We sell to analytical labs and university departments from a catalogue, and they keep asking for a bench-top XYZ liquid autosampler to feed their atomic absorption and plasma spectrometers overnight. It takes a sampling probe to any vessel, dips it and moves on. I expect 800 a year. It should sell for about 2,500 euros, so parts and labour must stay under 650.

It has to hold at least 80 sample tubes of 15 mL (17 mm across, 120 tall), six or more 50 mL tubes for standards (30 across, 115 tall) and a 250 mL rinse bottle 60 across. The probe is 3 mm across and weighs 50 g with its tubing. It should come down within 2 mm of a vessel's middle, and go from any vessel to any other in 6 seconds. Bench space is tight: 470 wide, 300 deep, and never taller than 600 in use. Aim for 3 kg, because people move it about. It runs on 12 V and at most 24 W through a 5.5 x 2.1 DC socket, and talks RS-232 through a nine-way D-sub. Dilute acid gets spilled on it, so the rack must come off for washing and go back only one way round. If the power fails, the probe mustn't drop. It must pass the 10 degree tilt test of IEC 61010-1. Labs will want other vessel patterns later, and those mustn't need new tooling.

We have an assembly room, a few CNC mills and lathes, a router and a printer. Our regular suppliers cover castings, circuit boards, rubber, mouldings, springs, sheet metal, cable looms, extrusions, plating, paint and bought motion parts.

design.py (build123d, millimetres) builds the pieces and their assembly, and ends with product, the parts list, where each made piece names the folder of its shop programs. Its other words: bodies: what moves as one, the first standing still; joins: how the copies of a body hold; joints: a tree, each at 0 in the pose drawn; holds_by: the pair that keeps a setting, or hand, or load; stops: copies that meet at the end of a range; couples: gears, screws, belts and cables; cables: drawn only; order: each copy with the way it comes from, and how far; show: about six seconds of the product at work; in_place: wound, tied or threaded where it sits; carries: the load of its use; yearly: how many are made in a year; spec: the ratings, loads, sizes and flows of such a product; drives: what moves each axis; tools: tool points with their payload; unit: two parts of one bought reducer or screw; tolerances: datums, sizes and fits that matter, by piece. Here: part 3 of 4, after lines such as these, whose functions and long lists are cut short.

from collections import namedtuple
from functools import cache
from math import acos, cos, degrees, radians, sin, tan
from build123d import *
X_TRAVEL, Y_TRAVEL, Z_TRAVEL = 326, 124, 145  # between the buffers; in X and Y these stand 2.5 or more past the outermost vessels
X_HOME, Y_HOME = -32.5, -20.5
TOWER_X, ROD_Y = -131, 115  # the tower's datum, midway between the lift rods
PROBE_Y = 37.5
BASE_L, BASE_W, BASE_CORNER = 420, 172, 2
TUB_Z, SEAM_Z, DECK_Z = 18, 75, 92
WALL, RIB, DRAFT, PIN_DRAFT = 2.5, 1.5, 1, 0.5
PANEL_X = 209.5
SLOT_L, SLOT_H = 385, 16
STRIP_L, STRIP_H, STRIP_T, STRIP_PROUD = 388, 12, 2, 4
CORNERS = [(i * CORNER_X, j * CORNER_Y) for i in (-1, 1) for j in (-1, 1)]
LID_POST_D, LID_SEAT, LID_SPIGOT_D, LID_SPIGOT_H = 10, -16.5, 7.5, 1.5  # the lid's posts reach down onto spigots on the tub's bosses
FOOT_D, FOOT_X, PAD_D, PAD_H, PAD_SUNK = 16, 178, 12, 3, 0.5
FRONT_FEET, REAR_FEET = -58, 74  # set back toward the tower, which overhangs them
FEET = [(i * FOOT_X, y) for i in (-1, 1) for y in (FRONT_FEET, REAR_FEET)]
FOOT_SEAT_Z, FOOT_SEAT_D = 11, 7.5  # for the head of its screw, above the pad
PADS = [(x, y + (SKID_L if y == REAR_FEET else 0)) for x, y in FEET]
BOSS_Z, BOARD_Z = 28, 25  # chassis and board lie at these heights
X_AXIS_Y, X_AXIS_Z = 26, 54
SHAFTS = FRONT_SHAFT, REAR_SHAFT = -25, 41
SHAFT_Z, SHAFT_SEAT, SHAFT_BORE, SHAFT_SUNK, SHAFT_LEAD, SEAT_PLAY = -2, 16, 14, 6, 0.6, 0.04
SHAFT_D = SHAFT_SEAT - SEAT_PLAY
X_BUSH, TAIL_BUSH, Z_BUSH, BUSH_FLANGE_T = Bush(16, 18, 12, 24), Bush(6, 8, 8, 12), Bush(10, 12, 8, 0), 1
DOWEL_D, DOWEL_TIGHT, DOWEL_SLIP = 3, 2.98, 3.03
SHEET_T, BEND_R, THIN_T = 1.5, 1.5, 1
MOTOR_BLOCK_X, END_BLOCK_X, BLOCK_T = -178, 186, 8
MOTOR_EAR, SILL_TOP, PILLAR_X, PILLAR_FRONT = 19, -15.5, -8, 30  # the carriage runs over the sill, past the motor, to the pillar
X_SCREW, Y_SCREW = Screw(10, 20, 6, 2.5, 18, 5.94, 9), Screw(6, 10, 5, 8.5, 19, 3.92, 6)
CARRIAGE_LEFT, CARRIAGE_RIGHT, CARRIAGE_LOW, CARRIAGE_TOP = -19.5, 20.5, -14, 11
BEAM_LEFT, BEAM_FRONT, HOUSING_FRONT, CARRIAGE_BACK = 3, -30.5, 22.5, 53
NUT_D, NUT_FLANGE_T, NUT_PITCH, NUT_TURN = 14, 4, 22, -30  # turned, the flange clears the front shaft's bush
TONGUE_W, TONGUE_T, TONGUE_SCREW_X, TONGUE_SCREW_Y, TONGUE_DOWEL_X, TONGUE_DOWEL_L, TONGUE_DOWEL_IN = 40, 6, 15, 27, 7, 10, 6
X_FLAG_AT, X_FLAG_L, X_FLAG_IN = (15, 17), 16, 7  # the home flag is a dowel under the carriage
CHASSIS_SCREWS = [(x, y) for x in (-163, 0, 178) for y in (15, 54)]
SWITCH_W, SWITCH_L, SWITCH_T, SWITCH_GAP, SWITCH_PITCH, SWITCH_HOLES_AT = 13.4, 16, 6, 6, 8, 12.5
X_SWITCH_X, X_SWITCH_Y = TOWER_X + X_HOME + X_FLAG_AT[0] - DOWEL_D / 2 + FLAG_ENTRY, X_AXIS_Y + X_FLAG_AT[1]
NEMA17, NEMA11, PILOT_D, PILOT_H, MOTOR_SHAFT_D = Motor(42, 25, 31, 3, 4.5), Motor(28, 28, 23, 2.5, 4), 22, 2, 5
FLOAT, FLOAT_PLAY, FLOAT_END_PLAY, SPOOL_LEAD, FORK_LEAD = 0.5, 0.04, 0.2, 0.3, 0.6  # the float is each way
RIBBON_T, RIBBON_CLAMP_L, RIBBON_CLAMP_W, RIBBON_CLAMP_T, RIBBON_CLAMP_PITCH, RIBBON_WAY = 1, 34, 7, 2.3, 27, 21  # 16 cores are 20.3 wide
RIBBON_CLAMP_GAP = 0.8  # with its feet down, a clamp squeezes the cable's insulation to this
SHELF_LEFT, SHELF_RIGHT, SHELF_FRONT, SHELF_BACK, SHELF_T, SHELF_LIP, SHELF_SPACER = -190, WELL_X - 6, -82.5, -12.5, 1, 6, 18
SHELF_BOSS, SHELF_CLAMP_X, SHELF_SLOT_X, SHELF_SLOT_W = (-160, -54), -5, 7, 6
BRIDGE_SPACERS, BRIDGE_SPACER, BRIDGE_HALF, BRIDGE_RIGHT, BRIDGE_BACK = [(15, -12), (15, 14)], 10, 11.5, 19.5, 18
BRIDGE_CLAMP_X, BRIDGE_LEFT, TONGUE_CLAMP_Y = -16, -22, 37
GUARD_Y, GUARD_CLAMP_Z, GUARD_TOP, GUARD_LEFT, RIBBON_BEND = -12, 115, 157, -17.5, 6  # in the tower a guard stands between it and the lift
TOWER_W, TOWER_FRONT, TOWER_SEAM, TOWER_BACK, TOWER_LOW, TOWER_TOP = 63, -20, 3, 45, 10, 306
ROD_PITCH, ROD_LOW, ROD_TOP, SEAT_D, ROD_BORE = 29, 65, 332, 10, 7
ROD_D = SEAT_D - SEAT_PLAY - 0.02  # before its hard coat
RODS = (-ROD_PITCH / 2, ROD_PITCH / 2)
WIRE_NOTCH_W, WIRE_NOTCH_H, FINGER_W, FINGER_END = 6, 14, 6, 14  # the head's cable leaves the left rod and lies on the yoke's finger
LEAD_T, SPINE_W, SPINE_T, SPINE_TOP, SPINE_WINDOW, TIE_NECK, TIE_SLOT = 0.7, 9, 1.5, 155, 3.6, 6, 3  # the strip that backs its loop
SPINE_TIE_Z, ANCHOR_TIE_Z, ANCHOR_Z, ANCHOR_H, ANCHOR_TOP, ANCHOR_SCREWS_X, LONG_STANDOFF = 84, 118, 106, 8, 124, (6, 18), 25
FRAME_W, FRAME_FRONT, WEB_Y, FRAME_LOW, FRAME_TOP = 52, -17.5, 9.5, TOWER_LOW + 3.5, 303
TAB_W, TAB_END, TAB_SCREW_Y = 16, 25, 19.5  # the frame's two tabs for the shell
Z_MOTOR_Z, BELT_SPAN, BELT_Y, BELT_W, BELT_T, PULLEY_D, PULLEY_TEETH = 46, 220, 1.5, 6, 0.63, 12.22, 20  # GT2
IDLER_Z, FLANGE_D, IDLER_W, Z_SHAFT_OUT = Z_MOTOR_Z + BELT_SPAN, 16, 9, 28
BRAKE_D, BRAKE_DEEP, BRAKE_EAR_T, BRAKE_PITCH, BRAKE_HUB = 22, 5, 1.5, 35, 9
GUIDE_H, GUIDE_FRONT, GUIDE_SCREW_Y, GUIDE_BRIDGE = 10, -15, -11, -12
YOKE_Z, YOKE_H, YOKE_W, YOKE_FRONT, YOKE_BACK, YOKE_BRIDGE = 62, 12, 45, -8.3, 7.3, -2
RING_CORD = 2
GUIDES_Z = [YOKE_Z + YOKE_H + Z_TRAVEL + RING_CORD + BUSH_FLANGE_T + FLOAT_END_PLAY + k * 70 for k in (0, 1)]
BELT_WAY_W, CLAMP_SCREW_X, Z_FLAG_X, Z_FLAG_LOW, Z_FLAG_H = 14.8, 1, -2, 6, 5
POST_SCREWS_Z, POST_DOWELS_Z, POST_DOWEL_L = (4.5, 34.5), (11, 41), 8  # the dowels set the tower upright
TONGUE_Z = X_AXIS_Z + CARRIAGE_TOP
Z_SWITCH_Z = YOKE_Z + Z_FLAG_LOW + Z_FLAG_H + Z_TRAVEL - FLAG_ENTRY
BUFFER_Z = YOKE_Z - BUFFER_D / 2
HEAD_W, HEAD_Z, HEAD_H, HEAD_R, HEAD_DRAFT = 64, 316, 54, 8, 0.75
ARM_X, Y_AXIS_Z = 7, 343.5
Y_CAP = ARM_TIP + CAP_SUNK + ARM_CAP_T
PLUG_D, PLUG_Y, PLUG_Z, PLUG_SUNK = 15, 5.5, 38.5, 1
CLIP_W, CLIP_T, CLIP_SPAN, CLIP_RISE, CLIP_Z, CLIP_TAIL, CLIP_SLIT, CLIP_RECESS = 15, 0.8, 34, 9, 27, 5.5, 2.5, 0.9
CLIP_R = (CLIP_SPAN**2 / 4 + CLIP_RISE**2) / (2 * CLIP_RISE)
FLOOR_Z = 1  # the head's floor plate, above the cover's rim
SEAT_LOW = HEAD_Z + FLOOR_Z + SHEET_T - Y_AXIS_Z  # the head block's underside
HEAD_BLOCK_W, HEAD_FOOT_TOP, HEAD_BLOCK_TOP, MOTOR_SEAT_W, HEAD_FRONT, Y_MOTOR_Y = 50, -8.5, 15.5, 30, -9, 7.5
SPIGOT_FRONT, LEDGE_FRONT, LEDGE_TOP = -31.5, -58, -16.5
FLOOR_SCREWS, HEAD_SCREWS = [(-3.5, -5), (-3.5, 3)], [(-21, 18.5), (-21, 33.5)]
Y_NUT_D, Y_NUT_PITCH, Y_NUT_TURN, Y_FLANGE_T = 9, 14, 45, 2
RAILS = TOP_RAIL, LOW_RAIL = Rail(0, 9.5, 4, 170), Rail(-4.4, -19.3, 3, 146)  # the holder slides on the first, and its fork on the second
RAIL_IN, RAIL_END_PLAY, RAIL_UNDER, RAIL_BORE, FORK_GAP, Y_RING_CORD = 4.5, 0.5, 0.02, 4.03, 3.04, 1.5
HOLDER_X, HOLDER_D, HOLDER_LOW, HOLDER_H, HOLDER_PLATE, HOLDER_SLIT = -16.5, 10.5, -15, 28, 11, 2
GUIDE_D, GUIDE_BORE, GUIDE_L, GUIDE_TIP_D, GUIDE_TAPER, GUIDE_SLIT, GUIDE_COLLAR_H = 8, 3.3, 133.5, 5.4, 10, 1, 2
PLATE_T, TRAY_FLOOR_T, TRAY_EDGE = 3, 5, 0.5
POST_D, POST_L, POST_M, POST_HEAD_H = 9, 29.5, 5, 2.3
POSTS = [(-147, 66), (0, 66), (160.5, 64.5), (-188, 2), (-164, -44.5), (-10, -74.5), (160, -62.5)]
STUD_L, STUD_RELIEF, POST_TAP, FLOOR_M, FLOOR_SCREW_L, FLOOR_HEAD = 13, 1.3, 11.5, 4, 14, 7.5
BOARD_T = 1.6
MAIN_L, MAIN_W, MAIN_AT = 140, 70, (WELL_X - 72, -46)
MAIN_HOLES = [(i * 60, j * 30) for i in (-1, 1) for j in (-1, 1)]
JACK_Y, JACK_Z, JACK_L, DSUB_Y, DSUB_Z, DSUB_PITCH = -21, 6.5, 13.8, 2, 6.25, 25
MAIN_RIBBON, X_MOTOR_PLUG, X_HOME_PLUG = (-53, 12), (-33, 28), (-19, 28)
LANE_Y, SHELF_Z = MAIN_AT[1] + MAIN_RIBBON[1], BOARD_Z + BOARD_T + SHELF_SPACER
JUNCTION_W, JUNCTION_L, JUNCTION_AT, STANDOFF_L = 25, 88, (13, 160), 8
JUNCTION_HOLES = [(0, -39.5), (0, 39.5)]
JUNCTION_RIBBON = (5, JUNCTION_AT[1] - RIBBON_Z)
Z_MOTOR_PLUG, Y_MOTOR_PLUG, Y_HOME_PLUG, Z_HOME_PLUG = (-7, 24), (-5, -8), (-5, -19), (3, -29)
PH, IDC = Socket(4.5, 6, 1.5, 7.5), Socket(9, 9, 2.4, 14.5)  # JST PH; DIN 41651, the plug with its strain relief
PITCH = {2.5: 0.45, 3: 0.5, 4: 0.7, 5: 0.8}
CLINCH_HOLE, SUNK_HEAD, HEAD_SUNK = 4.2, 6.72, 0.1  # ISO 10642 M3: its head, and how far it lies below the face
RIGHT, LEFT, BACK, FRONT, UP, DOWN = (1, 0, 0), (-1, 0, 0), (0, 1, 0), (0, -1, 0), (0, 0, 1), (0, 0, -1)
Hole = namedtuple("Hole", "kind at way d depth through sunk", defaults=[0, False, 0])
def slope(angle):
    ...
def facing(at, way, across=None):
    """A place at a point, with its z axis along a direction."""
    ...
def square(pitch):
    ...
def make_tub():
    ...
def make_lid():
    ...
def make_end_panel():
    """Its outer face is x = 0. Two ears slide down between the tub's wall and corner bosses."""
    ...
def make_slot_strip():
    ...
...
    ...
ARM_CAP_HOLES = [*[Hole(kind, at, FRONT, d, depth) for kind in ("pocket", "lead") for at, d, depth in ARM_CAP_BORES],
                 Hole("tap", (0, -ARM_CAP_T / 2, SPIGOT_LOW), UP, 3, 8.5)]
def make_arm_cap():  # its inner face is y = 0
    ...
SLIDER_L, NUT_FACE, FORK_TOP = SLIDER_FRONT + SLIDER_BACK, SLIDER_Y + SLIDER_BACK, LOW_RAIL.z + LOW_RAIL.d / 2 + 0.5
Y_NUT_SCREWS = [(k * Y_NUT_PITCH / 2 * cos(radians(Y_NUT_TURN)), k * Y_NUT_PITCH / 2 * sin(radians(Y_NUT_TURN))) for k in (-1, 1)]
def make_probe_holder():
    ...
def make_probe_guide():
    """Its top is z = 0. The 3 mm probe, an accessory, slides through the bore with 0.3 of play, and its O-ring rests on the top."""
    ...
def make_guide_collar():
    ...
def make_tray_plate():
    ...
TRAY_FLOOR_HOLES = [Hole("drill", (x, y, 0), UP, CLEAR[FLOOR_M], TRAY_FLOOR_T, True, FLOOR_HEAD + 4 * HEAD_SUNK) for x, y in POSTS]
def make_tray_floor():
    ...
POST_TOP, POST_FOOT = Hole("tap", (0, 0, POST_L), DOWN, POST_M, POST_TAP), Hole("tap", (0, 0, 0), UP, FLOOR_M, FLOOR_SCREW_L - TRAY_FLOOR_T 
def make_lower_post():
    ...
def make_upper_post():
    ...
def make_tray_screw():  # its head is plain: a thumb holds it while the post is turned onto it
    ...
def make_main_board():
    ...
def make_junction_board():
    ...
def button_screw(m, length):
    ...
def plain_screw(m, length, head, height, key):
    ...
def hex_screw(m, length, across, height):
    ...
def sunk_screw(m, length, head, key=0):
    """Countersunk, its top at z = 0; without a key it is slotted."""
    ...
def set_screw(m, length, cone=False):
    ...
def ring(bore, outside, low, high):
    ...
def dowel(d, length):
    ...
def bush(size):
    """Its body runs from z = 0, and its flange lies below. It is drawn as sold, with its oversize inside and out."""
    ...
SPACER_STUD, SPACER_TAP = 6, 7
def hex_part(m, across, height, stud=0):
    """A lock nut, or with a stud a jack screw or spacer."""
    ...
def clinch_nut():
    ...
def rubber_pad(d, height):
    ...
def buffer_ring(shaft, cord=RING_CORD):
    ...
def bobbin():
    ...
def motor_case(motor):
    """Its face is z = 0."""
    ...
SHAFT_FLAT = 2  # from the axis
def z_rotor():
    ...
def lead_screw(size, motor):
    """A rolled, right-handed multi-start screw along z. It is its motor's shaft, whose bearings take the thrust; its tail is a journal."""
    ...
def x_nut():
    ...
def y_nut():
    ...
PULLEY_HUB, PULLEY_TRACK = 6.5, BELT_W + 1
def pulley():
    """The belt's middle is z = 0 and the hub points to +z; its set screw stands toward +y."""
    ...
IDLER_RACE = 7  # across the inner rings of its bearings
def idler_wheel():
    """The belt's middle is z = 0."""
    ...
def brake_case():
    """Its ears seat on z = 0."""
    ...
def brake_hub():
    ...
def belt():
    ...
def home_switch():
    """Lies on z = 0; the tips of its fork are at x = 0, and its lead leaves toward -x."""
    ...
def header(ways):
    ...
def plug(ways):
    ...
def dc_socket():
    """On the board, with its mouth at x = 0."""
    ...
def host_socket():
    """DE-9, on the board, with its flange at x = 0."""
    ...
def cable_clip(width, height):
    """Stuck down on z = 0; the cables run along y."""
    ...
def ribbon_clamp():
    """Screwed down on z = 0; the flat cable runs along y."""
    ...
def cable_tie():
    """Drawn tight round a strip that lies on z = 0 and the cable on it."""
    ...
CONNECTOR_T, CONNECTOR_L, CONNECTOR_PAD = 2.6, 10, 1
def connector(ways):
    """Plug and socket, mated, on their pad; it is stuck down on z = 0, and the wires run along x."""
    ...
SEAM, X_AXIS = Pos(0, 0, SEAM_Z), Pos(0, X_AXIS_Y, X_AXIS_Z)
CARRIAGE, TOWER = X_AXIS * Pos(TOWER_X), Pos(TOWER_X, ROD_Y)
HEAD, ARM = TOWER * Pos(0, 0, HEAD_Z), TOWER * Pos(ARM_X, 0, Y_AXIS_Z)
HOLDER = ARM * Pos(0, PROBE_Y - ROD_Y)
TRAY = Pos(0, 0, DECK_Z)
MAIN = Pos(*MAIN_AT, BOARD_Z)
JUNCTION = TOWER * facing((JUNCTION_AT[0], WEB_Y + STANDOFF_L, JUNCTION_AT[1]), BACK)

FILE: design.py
SOCKETS = MAIN * Pos(MAIN_L / 2, 0, BOARD_T)
CHASSIS_TOP, WEB_BACK = BOSS_Z + SHEET_T, WEB_Y + SHEET_T
X_MOTOR = X_AXIS * facing((MOTOR_BLOCK_X, 0, 0), RIGHT)  # on each motor's place, +y is up
Z_MOTOR = TOWER * facing((0, WEB_BACK, Z_MOTOR_Z), FRONT)
Y_MOTOR = ARM * facing((0, Y_MOTOR_Y, 0), FRONT)
PULLEY = Z_MOTOR * Pos(0, 0, WEB_BACK - BELT_Y)
BRAKE = Z_MOTOR * Pos(0, 0, LONG_STANDOFF)
IDLER = TOWER * facing((0, BELT_Y, IDLER_Z), FRONT)
X_SWITCH = Pos(X_SWITCH_X, X_SWITCH_Y, CHASSIS_TOP)
Z_SWITCH = TOWER * facing((Z_FLAG_X, WEB_BACK, Z_SWITCH_Z), BACK, DOWN)
Y_SWITCH = ARM * facing((0, Y_SWITCH_Y, LEDGE_TOP), UP, FRONT)
SWITCH_HOLES = [Pos(-SWITCH_HOLES_AT, k * SWITCH_PITCH / 2, SWITCH_T) for k in (-1, 1)]
RIBBON_PLUGS = [board * Pos(*at, BOARD_T) * Rot(0, 0, 90) for board, at in ((MAIN, MAIN_RIBBON), (JUNCTION, JUNCTION_RIBBON))]
MOTOR_PLUGS = [MAIN * Pos(*X_MOTOR_PLUG, BOARD_T), *[JUNCTION * Pos(*at, BOARD_T) * Rot(0, 0, 90) for at in (Z_MOTOR_PLUG, Y_MOTOR_PLUG)]]
HOME_PLUGS = [MAIN * Pos(*X_HOME_PLUG, BOARD_T), *[JUNCTION * Pos(*at, BOARD_T) * Rot(0, 0, 90) for at in (Z_HOME_PLUG, Y_HOME_PLUG)]]
TIERS = [TRAY_FLOOR_T + k * (POST_L + PLATE_T) for k in range(3)]  # the top of each tier
GUIDE_TOP = HOLDER_LOW + HOLDER_H + GUIDE_COLLAR_H
STRIP = facing((0, BASE_W / 2 - WALL - (SLOT_H - STRIP_PROUD + STRIP_H / 2) * slope(DRAFT), SEAM_Z - SLOT_H + STRIP_PROUD - STRIP_H / 2), (0, -1, slope(DRAFT)))
PLUG = HEAD * facing((PLUG_SUNK + PLUG_Z * slope(HEAD_DRAFT) - HEAD_W / 2, PLUG_Y, PLUG_Z), LEFT)
CLIP = HEAD * facing((0, TOWER_BACK - CLIP_Z * slope(HEAD_DRAFT) + CLIP_RISE - CLIP_R, CLIP_Z), RIGHT, BACK)
LEAD_CLIPS = [Pos(x, -16, TUB_Z + WALL) * Rot(0, 0, 90) for x in (-141, -120)]  # they keep the X leads out of the carriage's way
BRIDGE = CARRIAGE * Pos(0, 0, CARRIAGE_TOP + BRIDGE_SPACER)
RIBBON_CLAMPS = [Pos(SHELF_CLAMP_X, LANE_Y, SHELF_Z + SHELF_T) * Rot(0, 0, 90), BRIDGE * Pos(BRIDGE_CLAMP_X, LANE_Y - X_AXIS_Y, SHEET_T) * Rot(0, 0, 90),
                 TOWER * Pos(0, TONGUE_CLAMP_AT, TONGUE_Z + TONGUE_T), TOWER * facing((0, GUARD_Y - THIN_T, GUARD_CLAMP_Z), FRONT)]
CLAMP_HOLES = [Pos(k * RIBBON_CLAMP_PITCH / 2) for k in (-1, 1)]
SPINE, ANCHOR = (TOWER * facing((RODS[0], y, z), BACK, LEFT) for y, z in ((FINGER_END, FINGER_Z), (WEB_Y + LONG_STANDOFF, ANCHOR_Z)))
TIES = [SPINE * Pos(0, SPINE_TIE_Z - FINGER_Z), ANCHOR * Pos(0, ANCHOR_TIE_Z - ANCHOR_Z)]
MOTOR_CONNECTOR, SWITCH_CONNECTOR = (ARM * facing((-NEMA11.side / 2, y, -4), LEFT, UP) for y in (27, 19))

if __name__ == "__main__":
    m3x5, m3x6, m3x8, m3x10, m3x12, m4x8, m4x12 = (button_screw(*size) for size in ((3, 5), (3, 6), (3, 8), (3, 10), (3, 12), (4, 8), (4, 12)))
    m3_insert, m4_insert, clinch = ring(3, 4, -4, 0), ring(4, 5, -6, 0), clinch_nut()
    end_panel, screw_cap, foot, skid_foot, foot_pad = make_end_panel(), make_screw_cap(), make_foot(), make_skid_foot(), rubber_pad(PAD_D, PAD_H)
    lift_rod, guide_block, x_bush, z_bush = make_lift_rod(), make_guide_block(), bush(X_BUSH), bush(Z_BUSH)
    z_float_bush, foot_screw, brake_screw = make_z_float_bush(), plain_screw(4, 25, 7, 4, 3), hex_screw(3, 6, 5.5, 2)
    tray_plate, lower_post, upper_post, tray_screw = make_tray_plate(), make_lower_post(), make_upper_post(), make_tray_screw()
    big_case, switch, buffer, x_ring, y_ring = motor_case(NEMA17), home_switch(), bobbin(), buffer_ring(SHAFT_D), buffer_ring(LOW_RAIL.d - RAIL_UNDER, Y_RING_CORD)
    board_spacer, bridge_spacer = (hex_part(3, 5.5, height, SPACER_STUD) for height in (SHELF_SPACER, BRIDGE_SPACER))
    long_standoff, flat_clamp, tie = ring(3, CLINCH_HOLE, 0, LONG_STANDOFF), ribbon_clamp(), cable_tie()
    headers, plugs = {n: header(n) for n in (3, 4, 16)}, {n: plug(n) for n in (3, 4, 16)}
    jack_screw, long_screw, tapping_screw, lead_clip = hex_part(3, 4.75, 4.8, 6), plain_screw(2.5, 20, 4.5, 2.5, 2), plain_screw(2.2, 9.5, 4.2, 1.8, 1.5), cable_clip(6, 2.6)
    sunk = lambda hole, depth=HEAD_SUNK: facing(Vector(hole.at) + Vector(hole.way) * depth, tuple(-v for v in hole.way))
    assembly = Compound(children=[
        SEAM * make_tub(),  # Tub-1
        SEAM * make_lid(),  # Lid-1
        *[SEAM * Rot(0, 0, turn) * Pos(PANEL_X) * end_panel for turn in (180, 0)],  # End panel
        STRIP * make_slot_strip(),  # Slot strip-1
        *[SEAM * Pos(x, y, LID_SEAT) * m4_insert for x, y in CORNERS],  # Lid insert
        *[SEAM * Pos(x, y, WALL) * button_screw(4, 25) for x, y in CORNERS],  # Lid screw
        *[Pos(x, y, DECK_Z) * screw_cap for x, y in CORNERS],  # Screw cap
        *[Pos(x, y, TUB_Z) * foot for x, y in FEET if y == FRONT_FEET],  # Foot
        *[Pos(x, y, TUB_Z) * skid_foot for x, y in FEET if y == REAR_FEET],  # Skid foot
        *[Pos(x, y, PAD_H) * foot_pad for x, y in PADS],  # Foot pad
        *[facing((x, y, FOOT_SEAT_Z), DOWN) * foot_screw for x, y in FEET],  # Foot screw
        *[place * lead_clip for place in LEAD_CLIPS],  # Lead clip
        MAIN * make_main_board(),  # Main board-1
        *[MAIN * Pos(x, y) * m3_insert for x, y in MAIN_HOLES],  # Board insert
        *[MAIN * Pos(x, y, BOARD_T) * board_spacer for x, y in MAIN_HOLES],  # Board spacer
        Pos(*SHELF_BOSS, SHELF_Z) * m3_insert,  # Shelf insert-1
        Pos(0, 0, SHELF_Z) * make_cable_shelf(),  # Cable shelf-1
        *[Pos(x, y, SHELF_Z + SHELF_T) * m3x6 for x, y in SHELF_SCREWS],  # Shelf screw
        *[place * flat_clamp for place in RIBBON_CLAMPS],  # Ribbon clamp
        *[place * hole * Pos(0, 0, RIBBON_CLAMP_T) * m3x6 for place in RIBBON_CLAMPS for hole in CLAMP_HOLES],  # Ribbon screw
        *[place * hole * facing((0, 0, -sheet), DOWN) * clinch for place, sheet in zip(RIBBON_CLAMPS, (SHELF_T, SHEET_T)) for hole in CLAMP_HOLES],  # Ribbon nut
        SOCKETS * Pos(0, JACK_Y) * dc_socket(),  # DC socket-1
        SOCKETS * Pos(0, DSUB_Y) * host_socket(),  # Host socket-1
        SOCKETS * facing((0, 0, 0), RIGHT) * make_socket_plate(),  # Socket plate-1
        *[SOCKETS * facing((SHEET_T, DSUB_Y + k * DSUB_PITCH / 2, DSUB_Z), RIGHT) * jack_screw for k in (-1, 1)],  # Jack screw
        *[place * headers[16] for place in RIBBON_PLUGS],  # Ribbon header
        *[place * plugs[16] for place in RIBBON_PLUGS],  # Ribbon plug
        *[place * headers[4] for place in MOTOR_PLUGS],  # Motor header
        *[place * plugs[4] for place in MOTOR_PLUGS],  # Motor plug
        *[place * headers[3] for place in HOME_PLUGS],  # Switch header
        *[place * plugs[3] for place in HOME_PLUGS],  # Switch plug
        Pos(0, 0, BOSS_Z) * make_chassis(),  # Chassis-1
        *[Pos(x, y, BOSS_Z) * m4_insert for x, y in CHASSIS_SCREWS],  # Chassis insert
        *[Pos(x, y, CHASSIS_TOP) * m4x8 for x, y in CHASSIS_SCREWS],  # Chassis screw
        X_AXIS * Pos(MOTOR_BLOCK_X) * make_motor_block(),  # Motor block-1
        X_AXIS * Pos(END_BLOCK_X) * make_end_block(),  # End block-1
        *[facing((x, y, BOSS_Z), DOWN) * m4x8 for x, y in BLOCK_SCREWS],  # Block screw
        X_MOTOR * Pos(FRONT_SHAFT, SHAFT_Z, SHAFT_STARTS[0] - MOTOR_BLOCK_X) * make_front_shaft(),  # Front shaft-1
        X_MOTOR * Pos(REAR_SHAFT, SHAFT_Z, SHAFT_STARTS[1] - MOTOR_BLOCK_X) * make_rear_shaft(),  # Rear shaft-1
        *[Pos(x, y, X_AXIS_Z + SHAFT_Z + SHAFT_D / 2 + 5) * set_screw(4, 5) for x, y in SHAFT_SCREWS],  # Shaft set screw
        *[X_MOTOR * Pos(REAR_SHAFT, SHAFT_Z, z) * x_ring for z in (PILLAR_X + RING_CORD / 2, END_BLOCK_X - MOTOR_BLOCK_X - RING_CORD / 2)],  # X buffer
        X_MOTOR * big_case,  # X motor-1
        X_MOTOR * lead_screw(X_SCREW, NEMA17),  # X lead screw-1
        *[X_MOTOR * Pos(x, y, BLOCK_T) * m3x12 for x, y in square(NEMA17.pitch)],  # X motor screw
        X_AXIS * facing((END_BLOCK_X, 0, 0), RIGHT) * bush(TAIL_BUSH),  # Tail bush-1
        *[place * switch for place in (X_SWITCH, Z_SWITCH, Y_SWITCH)],  # Home switch
        *[place * hole * m3x10 for place in (X_SWITCH, Z_SWITCH, Y_SWITCH) for hole in SWITCH_HOLES],  # Switch screw
        *[place * hole * facing((0, 0, -SWITCH_T - SHEET_T), DOWN) * clinch for place in (X_SWITCH, Z_SWITCH) for hole in SWITCH_HOLES],  # Switch nut
        CARRIAGE * make_x_carriage(),  # X carriage-1
        *[CARRIAGE * facing((x, REAR_SHAFT, SHAFT_Z), way) * x_bush for x, way in ((CARRIAGE_LEFT, RIGHT), (CARRIAGE_RIGHT, LEFT))],  # X bush
        CARRIAGE * facing((CARRIAGE_RIGHT, FRONT_SHAFT, SHAFT_Z), LEFT) * make_x_float_bush(),  # X float bush-1
        CARRIAGE * facing((BEAM_LEFT, 0, 0), RIGHT) * Rot(0, 0, NUT_TURN) * x_nut(),  # X nut-1
        *[CARRIAGE * facing((BEAM_LEFT - NUT_FLANGE_T, y, z), LEFT) * m3x10 for y, z in NUT_SCREWS],  # Nut screw
        CARRIAGE * Pos(*X_FLAG_AT, CARRIAGE_LOW + X_FLAG_IN - X_FLAG_L) * dowel(DOWEL_D, X_FLAG_L),  # X flag-1
        *[CARRIAGE * Pos(k * TONGUE_DOWEL_X, TONGUE_SCREW_Y, CARRIAGE_TOP - TONGUE_DOWEL_IN) * dowel(DOWEL_D, TONGUE_DOWEL_L) for k in (-1, 1)],  # Tongue dowel
        *[CARRIAGE * Pos(x, y, CARRIAGE_TOP) * bridge_spacer for x, y in BRIDGE_SPACERS],  # Bridge spacer
        BRIDGE * make_cable_bridge(),  # Cable bridge-1
        *[BRIDGE * Pos(x, y, SHEET_T) * m3x6 for x, y in BRIDGE_SPACERS],  # Bridge screw
        TOWER * Pos(0, 0, TONGUE_Z) * make_slot_bracket(),  # Slot bracket-1
        *[TOWER * Pos(k * TONGUE_SCREW_X, TONGUE_HOLES_Y, TONGUE_Z + TONGUE_T) * m4x12 for k in (-1, 1)],  # Tongue screw
        TOWER * facing((0, GUARD_Y, 0), FRONT) * make_cable_guard(),  # Cable guard-1
        TOWER * make_tower_frame(),  # Tower frame-1
        *[TOWER * facing((k * FRAME_W / 2, POST_Y, TONGUE_Z + z), (k, 0, 0)) * m4x8 for k in (-1, 1) for z in POST_SCREWS_Z],  # Frame screw
        *[TOWER * facing(Vector(hole.at) - Vector(hole.way) * 0.5, hole.way) * dowel(DOWEL_D, POST_DOWEL_L) for hole in FRAME_HOLES],  # Frame dowel
        *[TOWER * Pos(0, 0, z) * guide_block for z in GUIDES_Z],  # Guide block
        *[TOWER * Pos(RODS[0], 0, z + GUIDE_H - Z_BUSH.length) * z_bush for z in GUIDES_Z],  # Z bush
        *[TOWER * facing((RODS[1], 0, z + GUIDE_H), DOWN) * z_float_bush for z in GUIDES_Z],  # Z float bush
        *[TOWER * facing((k * FRAME_W / 2, GUIDE_SCREW_Y, z + GUIDE_H / 2), (k, 0, 0)) * m3x6 for k in (-1, 1) for z in GUIDES_Z],  # Guide screw
        *[TOWER * facing((k * (FRAME_W / 2 - SHEET_T), 0, BUFFER_Z), (-k, 0, 0)) * buffer for k in (-1, 1)],  # Lower buffer
        *[TOWER * facing((k * FRAME_W / 2, 0, BUFFER_Z), (k, 0, 0)) * m3x6 for k in (-1, 1)],  # Buffer screw
        Z_MOTOR * big_case,  # Z motor-1
        Z_MOTOR * z_rotor(),  # Z rotor-1
        *[Z_MOTOR * Pos(x, y, SHEET_T) * m3x5 for x, y in square(NEMA17.pitch)],  # Z motor screw
        PULLEY * pulley(),  # Z pulley-1
        PULLEY * facing((0, SHAFT_FLAT + 4, (PULLEY_TRACK + PULLEY_HUB) / 2), BACK) * set_screw(3, 4),  # Pulley set screw-1
        TOWER * facing((0, BELT_Y, Z_MOTOR_Z + BELT_SPAN / 2), BACK, UP) * belt(),  # Z belt-1
        *[TOWER * facing((x, WEB_BACK, z), FRONT) * long_standoff for x, z in BRAKE_SCREWS],  # Brake standoff
        BRAKE * brake_case(),  # Z brake-1
        BRAKE * brake_hub(),  # Brake hub-1
        *[BRAKE * Pos(x, 0, BRAKE_EAR_T) * brake_screw for x, _ in BRAKE_SCREWS],  # Brake screw
        IDLER * idler_wheel(),  # Idler-1
        IDLER * ring(5.02, IDLER_RACE, -IDLER_W / 2, IDLER_W / 2),  # Idler race-1
        IDLER * ring(5.2, 8, BELT_Y - WEB_Y, -IDLER_W / 2),  # Idler spacer-1
        IDLER * Pos(0, 0, IDLER_W / 2) * plain_screw(5, 25, 8.5, 5, 4),  # Idler axle-1
        TOWER * facing((0, WEB_BACK, IDLER_Z), BACK) * hex_part(5, 8, 4.7),  # Axle nut-1
        JUNCTION * make_junction_board(),  # Junction board-1
        *[TOWER * facing((x, WEB_Y, z), BACK) * ring(3, CLINCH_HOLE, 0, STANDOFF_L) for x, z in JUNCTION_SCREWS],  # Standoff
        *[JUNCTION * Pos(x, y, BOARD_T) * m3x6 for x, y in JUNCTION_HOLES],  # Junction screw
        TOWER * make_tower_shell(),  # Tower shell-1

        *[TOWER * facing((0, TAB_SCREW_Y, z + way * SHEET_T), (0, 0, way)) * clinch for z, way in TABS],  # Shell nut
        *[TOWER * sunk(hole) * sunk_screw(3, 6, SUNK_HEAD, 2) for hole in SHELL_HOLES],  # Shell screw
        TOWER * make_tower_cover(),  # Tower cover-1
        TOWER * sunk(COVER_HOLE) * sunk_screw(3, 10, SUNK_HEAD, 2),  # Cover screw-1
        TOWER * make_tower_apron(),  # Tower apron-1
        *[TOWER * facing((x, y, TONGUE_Z - THIN_T), DOWN) * clinch for x, y in APRON_SCREWS],  # Apron nut
        *[TOWER * Pos(x, y, TONGUE_Z + TONGUE_T) * m3x10 for x, y in APRON_SCREWS],  # Apron screw
        *[TOWER * Pos(x, 0, ROD_LOW) * lift_rod for x in RODS],  # Lift rod
        TOWER * Pos(RODS[1], 0, YOKE_Z + YOKE_H + RING_CORD / 2) * buffer_ring(ROD_D),  # Upper buffer-1
        TOWER * Pos(0, 0, YOKE_Z) * make_yoke(),  # Yoke-1
        *[TOWER * facing((x, -ROD_D / 2 - 3.38, ROD_LOW + YOKE_SEAT / 2), FRONT) * set_screw(3, 4, True) for x in RODS],  # Yoke set screw
        SPINE * make_cable_spine(),  # Cable spine-1
        SPINE * Pos(0, 0, SPINE_T) * m3x6,  # Spine screw-1
        *[TOWER * facing((x, WEB_Y, z), BACK) * long_standoff for x, z in ANCHOR_SCREWS],  # Anchor standoff
        ANCHOR * make_cable_anchor(),  # Cable anchor-1
        *[TOWER * facing((x, WEB_Y + LONG_STANDOFF + SHEET_T, z), BACK) * m3x6 for x, z in ANCHOR_SCREWS],  # Anchor screw
        *[place * tie for place in TIES],  # Cable tie
        TOWER * Pos(0, 0, YOKE_Z) * make_belt_clamp(),  # Belt clamp-1
        TOWER * facing((CLAMP_SCREW_X, YOKE_FRONT, YOKE_Z + YOKE_H / 2), FRONT) * plain_screw(2.9, 13, 5.5, 2.4, 2),  # Clamp screw-1
        ARM * make_head_block(),  # Head block-1
        *[TOWER * facing((k * (ROD_PITCH / 2 + ROD_D / 2 + 5), 0, Y_AXIS_Z + SEAT_LOW + 7), (k, 0, 0)) * set_screw(4, 5) for k in (-1, 1)],  # Rod set screw
        HEAD * Pos(0, 0, FLOOR_Z) * make_head_floor(),  # Head floor-1
        *[HEAD * facing((x, y, FLOOR_Z), DOWN) * m3x6 for x, y in FLOOR_SCREWS],  # Floor screw
        HEAD * make_head_cover(),  # Head cover-1
        *[HEAD * facing((x, y, FLOOR_Z + SHEET_T), DOWN) * m4_insert for x, y in HEAD_SCREWS],  # Head insert
        *[HEAD * facing((x, y, FLOOR_Z), DOWN) * m4x8 for x, y in HEAD_SCREWS],  # Head screw
        PLUG * make_head_plug(),  # Head plug-1
        CLIP * make_tube_clip(),  # Tube clip-1
        ARM * make_arm(),  # Arm-1
        *[ARM * facing(hole.at, DOWN) * m3x8 for hole in ARM_HOLES],  # Arm screw
        ARM * Pos(0, Y_CAP) * make_arm_cap(),  # Arm cap-1
        ARM * sunk(CAP_SCREW_HOLE) * sunk_screw(3, 10, SUNK_HEAD, 2),  # Cap screw-1
        ARM * facing((TOP_RAIL.x, RAIL_START, TOP_RAIL.z), BACK) * dowel(TOP_RAIL.d - RAIL_UNDER, TOP_RAIL.length),  # Top rail-1
        ARM * facing((LOW_RAIL.x, RAIL_START, LOW_RAIL.z), BACK) * dowel(LOW_RAIL.d - RAIL_UNDER, LOW_RAIL.length),  # Low rail-1
        *[ARM * facing((LOW_RAIL.x, y, LOW_RAIL.z), BACK) * y_ring for y in (LEDGE_FRONT - Y_RING_CORD / 2, Y_CAP + Y_RING_CORD / 2)],  # Y buffer
        Y_MOTOR * motor_case(NEMA11),  # Y motor-1
        Y_MOTOR * lead_screw(Y_SCREW, NEMA11),  # Y lead screw-1
        *[ARM * facing((x, HEAD_FRONT, z), FRONT) * long_screw for x, z in Y_MOTOR_SCREWS],  # Y motor screw
        MOTOR_CONNECTOR * connector(4),  # Motor connector-1
        SWITCH_CONNECTOR * connector(3),  # Switch connector-1
        HOLDER * make_probe_holder(),  # Probe holder-1
        HOLDER * facing((0, NUT_FACE, 0), FRONT) * y_nut(),  # Y nut-1
        *[HOLDER * facing((x, NUT_FACE + Y_FLANGE_T, z), BACK) * tapping_screw for x, z in Y_NUT_SCREWS],  # Y nut screw
        HOLDER * Pos(HOLDER_X, 0, GUIDE_TOP) * Rot(0, 0, -20) * make_probe_guide(),  # Probe guide-1
        HOLDER * Pos(HOLDER_X, 0, GUIDE_TOP - GUIDE_COLLAR_H) * make_guide_collar(),  # Guide collar-1
        TRAY * make_tray_floor(),  # Tray floor-1
        *[TRAY * Pos(0, 0, z - PLATE_T) * tray_plate for z in TIERS[1:]],  # Tray plate
        *[TRAY * Pos(x, y, TIERS[0]) * lower_post for x, y in POSTS],  # Lower post
        *[TRAY * Pos(x, y, TIERS[1]) * upper_post for x, y in POSTS],  # Upper post
        *[TRAY * Pos(x, y, TIERS[2]) * tray_screw for x, y in POSTS],  # Tray screw
        *[TRAY * sunk(hole, 2 * HEAD_SUNK) * sunk_screw(FLOOR_M, FLOOR_SCREW_L, FLOOR_HEAD) for hole in TRAY_FLOOR_HOLES],  # Tray floor screw
    ])


# ================================================================ product
def copies(name, *numbers):
    """Copies 1 to n of a piece, or those with the given numbers."""
    return [f"{name}-{k}" for k in (numbers if len(numbers) > 1 else range(1, numbers[0] + 1))]


def put(what, way, travel):
    return {"put": [what] if isinstance(what, str) else what, "from": way, "travel": travel}


def each(what, ways, travel):
    return [put(one, way, travel) for one, way in zip(what, ways)]


def group(name, *steps):
    return {"group": name, "steps": [{"put": [steps[0]]} if isinstance(steps[0], str) else steps[0], *steps[1:]]}


def tapped(holes):
    return [{"male": False, "d": h.d, "pitch": PITCH[h.d], "from": h.at, "to": Vector(h.at) + Vector(h.way) * h.depth} for h in holes if h.kind == "tap"]


def stud(m, start, end):
    return [{"male": True, "d": m, "pitch": PITCH[m], "from": (0, 0, -start), "to": (0, 0, -end)}]


def motor_taps(motor):
    return tapped([Hole("tap", (x, y, 0), DOWN, motor.screw, motor.depth) for x, y in square(motor.pitch)])


def made(name, material, finish, **more):
    return {name: {"folder": name.lower().replace(" ", "_"), "material": material, "finish": finish, **more}}


def bought(what, *names, **more):
    return {name: {"bought": what, **more} for name in names}


def cable(d, finish, *through):
    """Each point is (body, place, position, direction), in the coordinates of that place."""
    return {"d": d, "finish": finish, "through": [[body, (place * Pos(*at)).position, (place * Pos(*way)).position - place.position] for body, place, at, way in through]}


def over(x, y):
    """The X and Y joints' values that bring the probe over a place of the tray."""
    return {"x": x - TOWER_X - ARM_X - HOLDER_X, "y": PROBE_Y - y}


def head_lead(side, connector_at, plug_at):
    """One strand of the head's flat cable: down the left rod, over the yoke's finger, up the spine, and through its loop to the anchor."""
    x, on_yoke, on_spine, on_anchor = RODS[0] + side, YOKE_Z + YOKE_H + LEAD_T / 2, FINGER_END + SPINE_T + LEAD_T / 2, WEB_Y + LONG_STANDOFF + SHEET_T + LEAD_T / 2
    rise = 1.5 - side
    return cable(LEAD_T, "grey rubber",
                 ("head", connector_at, (CONNECTOR_L, 0, CONNECTOR_PAD + CONNECTOR_T / 2), RIGHT), ("head", connector_at, (CONNECTOR_L + 4 + rise, -6, 4 + rise), FRONT),
                 ("head", TOWER, (x, 0, Y_AXIS_Z), DOWN), ("head", TOWER, (x, 0, ROD_TOP), DOWN), ("head", TOWER, (x, -1, on_yoke + 12), DOWN), ("head", TOWER, (x, -1, on_yoke + 3), DOWN),
                 ("head", TOWER, (x, 2, on_yoke), BACK), ("head", TOWER, (x, on_spine - 3, on_yoke), BACK), ("head", TOWER, (x, on_spine, on_yoke + 3), UP),
                 ("head", TOWER, (x, on_spine, SPINE_TIE_Z + 2), UP), ("head", TOWER, (x, on_spine, SPINE_TOP), UP),
                 ("tower", TOWER, (x, on_spine + 13, SPINE_TOP + 16), BACK), ("tower", TOWER, (x, on_spine + 25, SPINE_TOP), DOWN),
                 ("tower", TOWER, (x, on_anchor, ANCHOR_TOP), DOWN), ("tower", TOWER, (x, on_anchor, ANCHOR_Z - 4), DOWN),
                 ("tower", TOWER, (RODS[0] + 6, 38, ANCHOR_Z - 10 + side), RIGHT), ("tower", TOWER, (RODS[0] + 12 - side, 39, ANCHOR_Z - 4), UP),
                 ("tower", plug_at, (6, 10 + side, 18), LEFT), ("tower", plug_at, (0, 4, 15), FRONT), ("tower", plug_at, TOP, DOWN))


def bores(holes, sizes, datums, fork=None):
    """The bores that set a guide's pitch, placed from a face, the guiding bore and a second face. Held so, they use a fifth of the bushes' float.
    A fork is given by the middle and the diameter of its round end."""
    fits = [(tuple(Vector(h.at) + Vector(h.way) * h.depth / 2), h.d, "H7") for h in holes if h.kind in ("ream", "seat") and h.d in sizes]
    return {"general": "ISO 2768-mK", "datums": datums,
            "features": [{"at": at, "d": d, "size": size, "position": 0.1} for at, d, size in fits + ([(*fork, "H8")] if fork else [])]}


def spool_fits(size, width):
    return {"general": "ISO 2768-mK", "features": [{"at": (0, 0, width / 2), "d": d, "size": fit} for d, fit in ((size.bore, "H8"), (size.fork - FLOAT_PLAY, "h8"))]}


def spacer_threads(height):
    return stud(3, 0, SPACER_STUD) + tapped([Hole("tap", (0, 0, height), DOWN, 3, SPACER_TAP)])


WHITE, BLUE, GREY, ALU, CLEAR_COAT, BLACK_COAT = "#dcdad5 plastic", "#9fb0ea plastic", "#9ea4ae plastic", "aluminium", "#c4c6ca anodised", "#1e1e20 anodised"
ABS, AL_BAR, AL_SHEET, STAINLESS, POM = "ABS", "aluminium 6061-T6", "aluminium 5052-H32", "stainless steel 304", "acetal (POM)"
A2 = {"finish": "stainless steel", "material": STAINLESS}
BIG_MOTOR = "stepper motor NEMA 17, 42 x 25, 200 steps, 0.8 A, 0.15 N m"
Z_DRIVE = f"{BIG_MOTOR}, shaft {Z_SHAFT_OUT} long"
X_DRIVE = f"{BIG_MOTOR}, whose shaft is a coated lead screw 10 x 20, 6 starts, with preloaded flange nut"
Y_DRIVE = "stepper motor NEMA 11, 28 x 28, 200 steps, 0.6 A, 0.05 N m, whose shaft is a coated lead screw 6 x 10, 5 starts, with preloaded flange nut"
Z_IDLER = "GT2 idler, 20 teeth, on two ball bearings, bore 5"
# The head and its probe pull with 0.04 N m at the pulley. The brake runs free as they rise, and the motor drives them down against it.
Z_BRAKE = "one-way friction brake, 22 across, D bore 5, 0.06 N m"
ORIGIN, TOP, RIBBON_SIDE = Pos(), (0, 0, PH.floor + PH.plug), (0, 0.6 - IDC.width / 2, IDC.floor + IDC.plug - 2.5)  # the flat cable leaves under the strain relief
ON_GUARD = GUARD_Y - THIN_T - RIBBON_T / 2
ON_SHELF, ON_BRIDGE, ON_TONGUE = SHELF_Z + SHELF_T + RIBBON_T / 2, SHEET_T + RIBBON_T / 2, TONGUE_Z + TONGUE_T + RIBBON_T / 2
LOOP_X, LOOP_R = -170, (BRIDGE.position.Z + ON_BRIDGE - ON_SHELF) / 2  # the loop's centre runs from 16 left of here to 147 right

product = {
    "name": "XYZ liquid autosampler",
    "yearly": 800,
    "pieces": {
        **made("Tub", ABS, WHITE), **made("Lid", ABS, WHITE), **made("End panel", ABS, WHITE), **made("Slot strip", ABS, WHITE),
        **made("Screw cap", "TPE", WHITE),
        **made("Foot", AL_BAR, "#dcdad5 paint"), **made("Skid foot", AL_BAR, "#dcdad5 paint"),
        **made("Socket plate", AL_SHEET, ALU), **made("Chassis", AL_SHEET, BLACK_COAT),
        **made("Cable shelf", STAINLESS, "stainless steel"), **made("Cable bridge", AL_SHEET, BLACK_COAT),
        **made("Motor block", AL_BAR, BLACK_COAT, threads=tapped(MOTOR_BLOCK_HOLES)),
        **made("End block", AL_BAR, BLACK_COAT, threads=tapped(END_BLOCK_HOLES)),
        **made("Front shaft", STAINLESS, "stainless steel"), **made("Rear shaft", STAINLESS, "stainless steel"),
        **made("X carriage", AL_BAR, BLACK_COAT, threads=tapped(CARRIAGE_HOLES)),
        **made("Slot bracket", AL_BAR, BLACK_COAT, threads=tapped(BRACKET_HOLES)),
        **made("Tower frame", AL_SHEET, CLEAR_COAT),
        **made("Guide block", AL_BAR, CLEAR_COAT, threads=tapped(GUIDE_HOLES)),
        **made("Cable spine", POM, "black plastic"), **made("Cable anchor", AL_SHEET, CLEAR_COAT),
        **made("Tower shell", ABS, WHITE), **made("Tower cover", ABS, BLUE),
        **made("Lift rod", AL_BAR, "#9a9ba0 anodised"),
        **made("Yoke", AL_BAR, CLEAR_COAT, threads=tapped(YOKE_HOLES)),
        **made("Belt clamp", POM, "black plastic"),
        **made("Head block", AL_BAR, BLACK_COAT, threads=tapped(HEAD_BLOCK_HOLES)),
        **made("Head floor", AL_SHEET, CLEAR_COAT), **made("Head cover", ABS, WHITE), **made("Head plug", ABS, "#f2b705 plastic"),
        **made("Tube clip", POM, WHITE, flexible=True),
        **made("Arm", "aluminium 6063-T6", "#dcdad5 paint"), **made("Arm cap", POM, "#efeee9 plastic", threads=tapped(ARM_CAP_HOLES)),
        **made("Probe holder", POM, "black plastic"),
        **made("Probe guide", "PP", "#dfe3ea plastic"), **made("Guide collar", "PP", "#dfe3ea plastic"),
        **made("Tray floor", "PP", GREY), **made("Tray plate", "PP", GREY),
        **made("Lower post", "PP", GREY, threads=tapped([POST_TOP, POST_FOOT])),
        **made("Upper post", "PP", GREY, threads=tapped([POST_TOP]) + stud(POST_M, STUD_RELIEF, STUD_L)),
        **made("Tray screw", "PP", GREY, threads=stud(POST_M, STUD_RELIEF, STUD_L)),
        **made("X float bush", POM, "black plastic"), **made("Z float bush", POM, "black plastic"),
        **made("Cable guard", AL_SHEET, CLEAR_COAT), **made("Tower apron", AL_SHEET, CLEAR_COAT),
        **made("Main board", "FR4", "green plastic"), **made("Junction board", "FR4", "green plastic"),
        **bought(X_DRIVE, "X motor", finish="blackened steel", material="steel", grams=115, threads=motor_taps(NEMA17)),
        **bought(X_DRIVE, "X lead screw", finish="blackened steel", material=STAINLESS, grams=230),
        **bought(X_DRIVE, "X nut", finish="black plastic", material=POM, grams=4),
        **bought(Y_DRIVE, "Y motor", finish="blackened steel", material="steel", grams=75, threads=motor_taps(NEMA11)),
        **bought(Y_DRIVE, "Y lead screw", finish="blackened steel", material=STAINLESS, grams=62),
        **bought(Y_DRIVE, "Y nut", finish="black plastic", material=POM, grams=2),
        **bought(Z_DRIVE, "Z motor", finish="blackened steel", material="steel", grams=115, threads=motor_taps(NEMA17)),
        **bought(Z_DRIVE, "Z rotor", finish="steel", material="steel", grams=45),
        **bought(Z_BRAKE, "Z brake", finish="black plastic", material="PBT-GF30", grams=6), **bought(Z_BRAKE, "Brake hub", finish="steel", material="steel", grams=2),
        **bought(Z_IDLER, "Idler", finish=ALU, material=AL_BAR, grams=3), **bought(Z_IDLER, "Idler race", finish="steel", material="steel", grams=1.5),
        **bought("GT2 pulley, 20 teeth, bore 5", "Z pulley", finish=ALU, material=AL_BAR, grams=5,
                 threads=tapped([Hole("tap", (0, FLANGE_D / 2, (PULLEY_TRACK + PULLEY_HUB) / 2), FRONT, 3, 6)])),
        **bought("toothed belt GT2, 6 wide, 480 long", "Z belt", finish="black rubber", material="rubber CR", grams=4),
        **bought("spacer sleeve 5.2 x 8 x 3.5", "Idler spacer", finish=ALU, material=AL_BAR, grams=0.3),
        **bought("polymer flanged bush 16 x 18 x 12, dry running, bore F10 once pressed into H7", "X bush", finish="#d9cf8a plastic", material=POM, grams=1.2),
        **bought("polymer flanged bush 6 x 8 x 8, dry running, bore F10 once pressed into H7", "Tail bush", finish="#d9cf8a plastic", material=POM, grams=0.4),
        **bought("polymer sleeve bush 10 x 12 x 8, dry running, bore F10 once pressed into H7", "Z bush", finish="#d9cf8a plastic", material=POM, grams=0.4),
        **bought(f"ground guide rod {TOP_RAIL.d} f7 x {TOP_RAIL.length}, ends chamfered", "Top rail", grams=16.7, **A2),
        **bought(f"ground guide rod {LOW_RAIL.d} f7 x {LOW_RAIL.length}, ends chamfered", "Low rail", grams=8, **A2),
        **bought("slotted optical home switch, 6 mm gap, 5 V, NPN, with lead", "Home switch", finish="black plastic", material="PC", grams=3),
        **bought("rubber buffer 10 x 8, M3 female", "Lower buffer", finish="black rubber", material="rubber NR", grams=1.5,
                 threads=tapped([Hole("tap", (0, 0, 0), UP, 3, 5.5)])),
        **bought("DC socket 5.5 x 2.1 for a board, 12 V 2.5 A", "DC socket", finish="black plastic", material="PBT-GF30", grams=2),
        **bought("D-sub socket DE-9, right angle", "Host socket", finish="steel", material="PBT-GF30", grams=9,
                 threads=tapped([Hole("tap", (0, k * DSUB_PITCH / 2, DSUB_Z), LEFT, 3, 6) for k in (-1, 1)])),
        **bought("D-sub jack screw M3", "Jack screw", finish="steel", material="brass C360", grams=1, threads=stud(3, 0, 6)),
        **bought("box header 2 x 8, 2.54 mm, 1 A", "Ribbon header", finish="black plastic", material="PBT-GF30", grams=2),
        **bought("keyed IDC plug 2 x 8 with strain relief, 1 A", "Ribbon plug", finish="grey plastic", material="PBT-GF30", grams=2.6),
        **bought("JST PH header, 4 ways, 2 A", "Motor header", finish="white plastic", material="PA6", grams=0.3),
        **bought("JST PH plug, 4 ways, 2 A", "Motor plug", finish="white plastic", material="PA6", grams=0.3),
        **bought("JST PH header, 3 ways, 2 A", "Switch header", finish="white plastic", material="PA6", grams=0.2),
        **bought("JST PH plug, 3 ways, 2 A", "Switch plug", finish="white plastic", material="PA6", grams=0.2),
        **bought("in-line plug and socket, 4 ways, 1 mm pitch, keyed and latched, 1 A, on an adhesive pad", "Motor connector", finish="white plastic", material="PA6", grams=0.3),
        **bought("in-line plug and socket, 3 ways, 1 mm pitch, keyed and latched, 1 A, on an adhesive pad", "Switch connector", finish="white plastic", material="PA6", grams=0.2),
        **bought(f"screw-down clamp for a flat cable of 16 cores, gap {RIBBON_CLAMP_GAP}", "Ribbon clamp", finish="grey plastic", material="PA6", grams=0.5),
        **bought("cable tie 2.5 wide", "Cable tie", finish="white plastic", material="PA6", grams=0.1, flexible=True),
        **bought(f"hexagon spacer M3 x {SHELF_SPACER}, male and female", "Board spacer", grams=3.5, threads=spacer_threads(SHELF_SPACER), **A2),
        **bought(f"hexagon spacer M3 x {BRIDGE_SPACER}, male and female", "Bridge spacer", grams=1.9, threads=spacer_threads(BRIDGE_SPACER), **A2),
        **bought("self-adhesive cable clip, 6 mm", "Lead clip", finish="grey plastic", material="PA6", grams=0.5),
        **bought("slotted countersunk screw DIN 963 M4x14, polypropylene", "Tray floor screw", finish=GREY, material="PP", grams=0.2,
                 threads=stud(FLOOR_M, (FLOOR_HEAD - FLOOR_M) / 2, FLOOR_SCREW_L)),
        **bought("cone point set screw ISO 4027 M3x4 with thread lock", "Yoke set screw", grams=0.1, threads=stud(3, 0, 2.9), **A2),
        **bought("ISO7380 M3x6 with nylon locking patch", "Shelf screw", "Ribbon screw", "Bridge screw", "Guide screw", "Buffer screw", "Junction screw",
                 "Anchor screw", "Spine screw", "Floor screw", **A2),
        **bought("ISO4017 M3x6 with nylon locking patch", "Brake screw", **A2), **bought("ISO4762 M4x25 with nylon locking patch", "Foot screw", **A2),
        **bought("ISO7380 M3x5 with nylon locking patch", "Z motor screw", **A2),
        **bought("ISO7380 M3x8 with nylon locking patch", "Arm screw", **A2),
        **bought("ISO7380 M3x10 with nylon locking patch", "Switch screw", "Nut screw", "Apron screw", **A2),
        **bought("ISO7380 M3x12 with nylon locking patch", "X motor screw", **A2),
        **bought("ISO10642 M3x6 with nylon locking patch", "Shell screw", **A2),
        **bought("ISO10642 M3x10", "Cap screw", **A2), **bought("ISO10642 M3x10 with nylon locking patch", "Cover screw", **A2),
        **bought("ISO7380 M4x8 with nylon locking patch", "Chassis screw", "Block screw", "Frame screw", "Head screw", **A2),
        **bought("ISO7380 M4x12 with nylon locking patch", "Tongue screw", **A2), **bought("ISO7380 M4x25 with nylon locking patch", "Lid screw", **A2),
        **bought("ISO4762 M2.5x20 with thread lock", "Y motor screw", **A2), **bought("ISO4762 M5x25", "Idler axle", **A2), **bought("ISO7040 M5", "Axle nut", **A2),
        **bought("TAPPING 2.9x13", "Clamp screw", **A2), **bought("TAPPING 2.2x9.5", "Y nut screw", **A2),
        **bought("ISO4026 M4x5 with thread lock", "Shaft set screw", "Rod set screw", **A2),
        **bought("ISO4026 M3x4 with thread lock", "Pulley set screw", **A2),
        **bought(f"ISO2338 3x{POST_DOWEL_L}", "Frame dowel", **A2), **bought(f"ISO2338 3x{TONGUE_DOWEL_L}", "Tongue dowel", **A2), **bought(f"ISO2338 3x{X_FLAG_L}", "X flag", **A2),
        **bought("INSERT M3x4", "Board insert", "Shelf insert"),
        **bought("INSERT M4x6", "Lid insert", "Chassis insert", "Head insert"),
        **bought("CLINCH M3", "Switch nut", "Shell nut", "Apron nut"),
        **bought("CLINCH M3", "Ribbon nut", finish="hardened stainless steel", material="stainless steel 420"),  # for stainless sheet, to 90 HRB
        **bought(f"STANDOFF M3x{STANDOFF_L}", "Standoff"), **bought(f"STANDOFF M3x{LONG_STANDOFF}", "Brake standoff", "Anchor standoff"),
        **bought("ORING 15.5x2", "X buffer"), **bought("ORING 9.5x2", "Upper buffer"), **bought("ORING 2.8x1.5", "Y buffer"),
        **bought("FOOT 12x3", "Foot pad", finish="#d9cdbb rubber"),
    },

    "bodies": {
        "base": ["Tub-1"],
        "x screw": ["X lead screw-1"],
        "tower": ["X carriage-1", *copies("X bush", 2), "X float bush-1", "X nut-1", *copies("Nut screw", 2), "X flag-1", *copies("Tongue dowel", 2),
                  *copies("Bridge spacer", 2), "Cable bridge-1", *copies("Bridge screw", 2), *copies("Ribbon clamp", 2, 3, 4), *copies("Ribbon screw", *range(3, 9)), *copies("Ribbon nut", 3, 4),
                  "Slot bracket-1", *copies("Tongue screw", 2), "Cable guard-1", "Tower frame-1", *copies("Frame screw", 4), *copies("Frame dowel", 4),
                  *copies("Guide block", 2), *copies("Z bush", 2), *copies("Z float bush", 2),
                  *copies("Guide screw", 4), *copies("Lower buffer", 2), *copies("Buffer screw", 2), "Z motor-1", *copies("Z motor screw", 4), "Z belt-1",
                  *copies("Brake standoff", 2), "Z brake-1", *copies("Brake screw", 2), "Idler axle-1", "Idler race-1", "Idler spacer-1", "Axle nut-1",
                  "Junction board-1", *copies("Standoff", 2), *copies("Junction screw", 2), *copies("Anchor standoff", 2), "Cable anchor-1", *copies("Anchor screw", 2), "Cable tie-2",
                  "Ribbon header-2", "Ribbon plug-2", *[c for n in ("Motor header", "Motor plug", "Switch header", "Switch plug") for c in copies(n, 2, 3)],
                  "Home switch-2", *copies("Switch screw", 3, 4), *copies("Switch nut", 3, 4),
                  "Tower shell-1", *copies("Shell nut", 2), *copies("Shell screw", 2), "Tower cover-1", "Cover screw-1", "Tower apron-1", *copies("Apron nut", 2), *copies("Apron screw", 2)],
        "z pulley": ["Z rotor-1", "Z pulley-1", "Pulley set screw-1", "Brake hub-1"],
        "z idler": ["Idler-1"],
        "head": ["Head block-1", *copies("Lift rod", 2), "Upper buffer-1", "Yoke-1", *copies("Yoke set screw", 2), "Belt clamp-1", "Clamp screw-1", "Cable spine-1", "Spine screw-1", "Cable tie-1",
                 *copies("Rod set screw", 2), "Head floor-1", *copies("Floor screw", 2), "Head cover-1", *copies("Head insert", 2), *copies("Head screw", 2),
                 "Head plug-1", "Tube clip-1", "Arm-1", *copies("Arm screw", 2), "Arm cap-1", "Cap screw-1", "Top rail-1", "Low rail-1", *copies("Y buffer", 2),
                 "Y motor-1", *copies("Y motor screw", 2), "Motor connector-1", "Switch connector-1", "Home switch-3", *copies("Switch screw", 5, 6)],
        "y screw": ["Y lead screw-1"],
        "holder": ["Probe holder-1", "Y nut-1", *copies("Y nut screw", 2), "Probe guide-1", "Guide collar-1"],
    },
    "joins": [
        *[[c, "Tub-1", "press"] for c in copies("Lid insert", 4) + copies("Chassis insert", 6) + copies("Board insert", 4) + ["Shelf insert-1"]],
        *[[c, "Lid-1", "press"] for c in copies("Screw cap", 4)],
        *[[a, b, "glue"] for a, b in zip(copies("Foot pad", 4), ("Foot-1", "Skid foot-1", "Foot-2", "Skid foot-2"))],
        ["Slot strip-1", "Tub-1", "glue"], *[[c, "Tub-1", "glue"] for c in copies("Lead clip", 2)], ["Tray floor-1", "Lid-1", "rests"],
        *[[c, "Main board-1", "solder"] for c in ("DC socket-1", "Host socket-1", "Ribbon header-1", "Motor header-1", "Switch header-1")],
        *[[c, "Junction board-1", "solder"] for c in ("Ribbon header-2", *copies("Motor header", 2, 3), *copies("Switch header", 2, 3))],
        *[[f"{kind} plug-{k}", f"{kind} header-{k}", "press"] for kind, n in (("Ribbon", 2), ("Motor", 3), ("Switch", 3)) for k in range(1, n + 1)],
        *[[c, "Chassis-1", "press"] for c in copies("Switch nut", 2)],
        *[[c, "Cable shelf-1", "press"] for c in copies("Ribbon nut", 2)], *[[c, "Cable bridge-1", "press"] for c in copies("Ribbon nut", 3, 4)],
        *[[c, "Tower frame-1", "press"] for c in copies("Switch nut", 3, 4) + copies("Standoff", 2) + copies("Brake standoff", 2) + copies("Anchor standoff", 2) + copies("Shell nut", 2)],
        *[[c, "X carriage-1", "press"] for c in copies("X bush", 2) + copies("Tongue dowel", 2) + ["X flag-1"]], ["Tail bush-1", "End block-1", "press"],
        *[[c, piece, "press"] for c in copies("Frame dowel", 4) for piece in ("Slot bracket-1", "Tower frame-1")],
        *[[f"Z bush-{k}", f"Guide block-{k}", "press"] for k in (1, 2)],
        *[[c, "Rear shaft-1", "press"] for c in copies("X buffer", 2)], ["Upper buffer-1", "Lift rod-2", "press"], *[[c, "Low rail-1", "press"] for c in copies("Y buffer", 2)],
        ["Brake hub-1", "Z rotor-1", "press"],  # pushed on by hand; the shaft's flat takes the torque
        *[[c, "Tower apron-1", "press"] for c in copies("Apron nut", 2)], ["Cable tie-1", "Cable spine-1", "tie"], ["Cable tie-2", "Cable anchor-1", "tie"],
        ["Motor connector-1", "Y motor-1", "glue"], ["Switch connector-1", "Y motor-1", "glue"],
        *[[c, "Head cover-1", "press"] for c in copies("Head insert", 2)], ["Head plug-1", "Head cover-1", "glue"],
        ["Tube clip-1", "Head cover-1", "snap"],  # four barbs, on prongs that spring in the strip's own plane, catch 0.5 behind the wall
        ["Guide collar-1", "Probe guide-1", "weld"],  # spin welded
        ["Probe guide-1", "Probe holder-1", "press"],  # the slit sleeve springs on it with a few newtons, and the collar carries it
    ],
    "joints": [
        {"name": "x", "type": "slide", "on": "base", "moves": "tower", "at": CARRIAGE.position, "axis": RIGHT, "range": [X_HOME, X_HOME + X_TRAVEL]},
        {"name": "z", "type": "slide", "on": "tower", "moves": "head", "at": (TOWER_X, ROD_Y, GUIDES_Z[1]), "axis": UP, "range": [0, Z_TRAVEL]},
        {"name": "y", "type": "slide", "on": "head", "moves": "holder", "at": HOLDER.position, "axis": FRONT, "range": [Y_HOME, Y_HOME + Y_TRAVEL]},
        {"name": "x screw", "type": "hinge", "on": "base", "moves": "x screw", "at": X_MOTOR.position, "axis": RIGHT},
        {"name": "z pulley", "type": "hinge", "on": "tower", "moves": "z pulley", "at": PULLEY.position, "axis": BACK, "holds_by": ["Z brake-1", "Brake hub-1"]},
        {"name": "z idler", "type": "hinge", "on": "tower", "moves": "z idler", "at": IDLER.position, "axis": BACK},
        {"name": "y screw", "type": "hinge", "on": "head", "moves": "y screw", "at": Y_MOTOR.position, "axis": FRONT},
    ],
    "stops": [
        {"joint": "x", "at": X_HOME, "between": ["X bush-1", "X buffer-1"]},
        {"joint": "x", "at": X_HOME + X_TRAVEL, "between": ["X bush-2", "X buffer-2"]},
        {"joint": "z", "at": 0, "between": ["Yoke-1", "Lower buffer-1"]},
        {"joint": "z", "at": Z_TRAVEL, "between": ["Upper buffer-1", "Z float bush-1"]},
        {"joint": "y", "at": Y_HOME, "between": ["Probe holder-1", "Y buffer-1"]},
        {"joint": "y", "at": Y_HOME + Y_TRAVEL, "between": ["Probe holder-1", "Y buffer-2"]},
    ],
    "couples": [
        {"follows": "x screw", "drive": "x", "ratio": -360 / X_SCREW.lead, "between": ["X lead screw-1", "X nut-1"], "unit": True},
        {"follows": "y screw", "drive": "y", "ratio": -360 / Y_SCREW.lead, "between": ["Y lead screw-1", "Y nut-1"], "unit": True},
        {"follows": "z pulley", "drive": "z", "ratio": -360 / (2 * PULLEY_TEETH), "between": ["Z pulley-1", "Belt clamp-1"], "belt": "Z belt-1"},
        {"follows": "z idler", "drive": "z pulley", "between": ["Idler-1", "Z pulley-1"], "belt": "Z belt-1"},
    ],
    "drives": [
        {"joint": "x", "by": ["X motor-1", "X lead screw-1"], "rated": 20, "peak": 30, "speed": 150},
        {"joint": "z", "by": ["Z motor-1", "Z rotor-1"], "rated": 15, "peak": 21, "speed": 120, "brake": True},
        {"joint": "y", "by": ["Y motor-1", "Y lead screw-1"], "rated": 10, "peak": 16, "speed": 80},
    ],
    "tools": [{"on": "Probe guide-1", "at": (HOLDER * Pos(HOLDER_X, 0, GUIDE_TOP - GUIDE_L)).position, "payload_kg": 0.05}],
    "carries": [{"on": ["Tray floor-1"], "newtons": 30}],  # 2.1 litres and their vessels
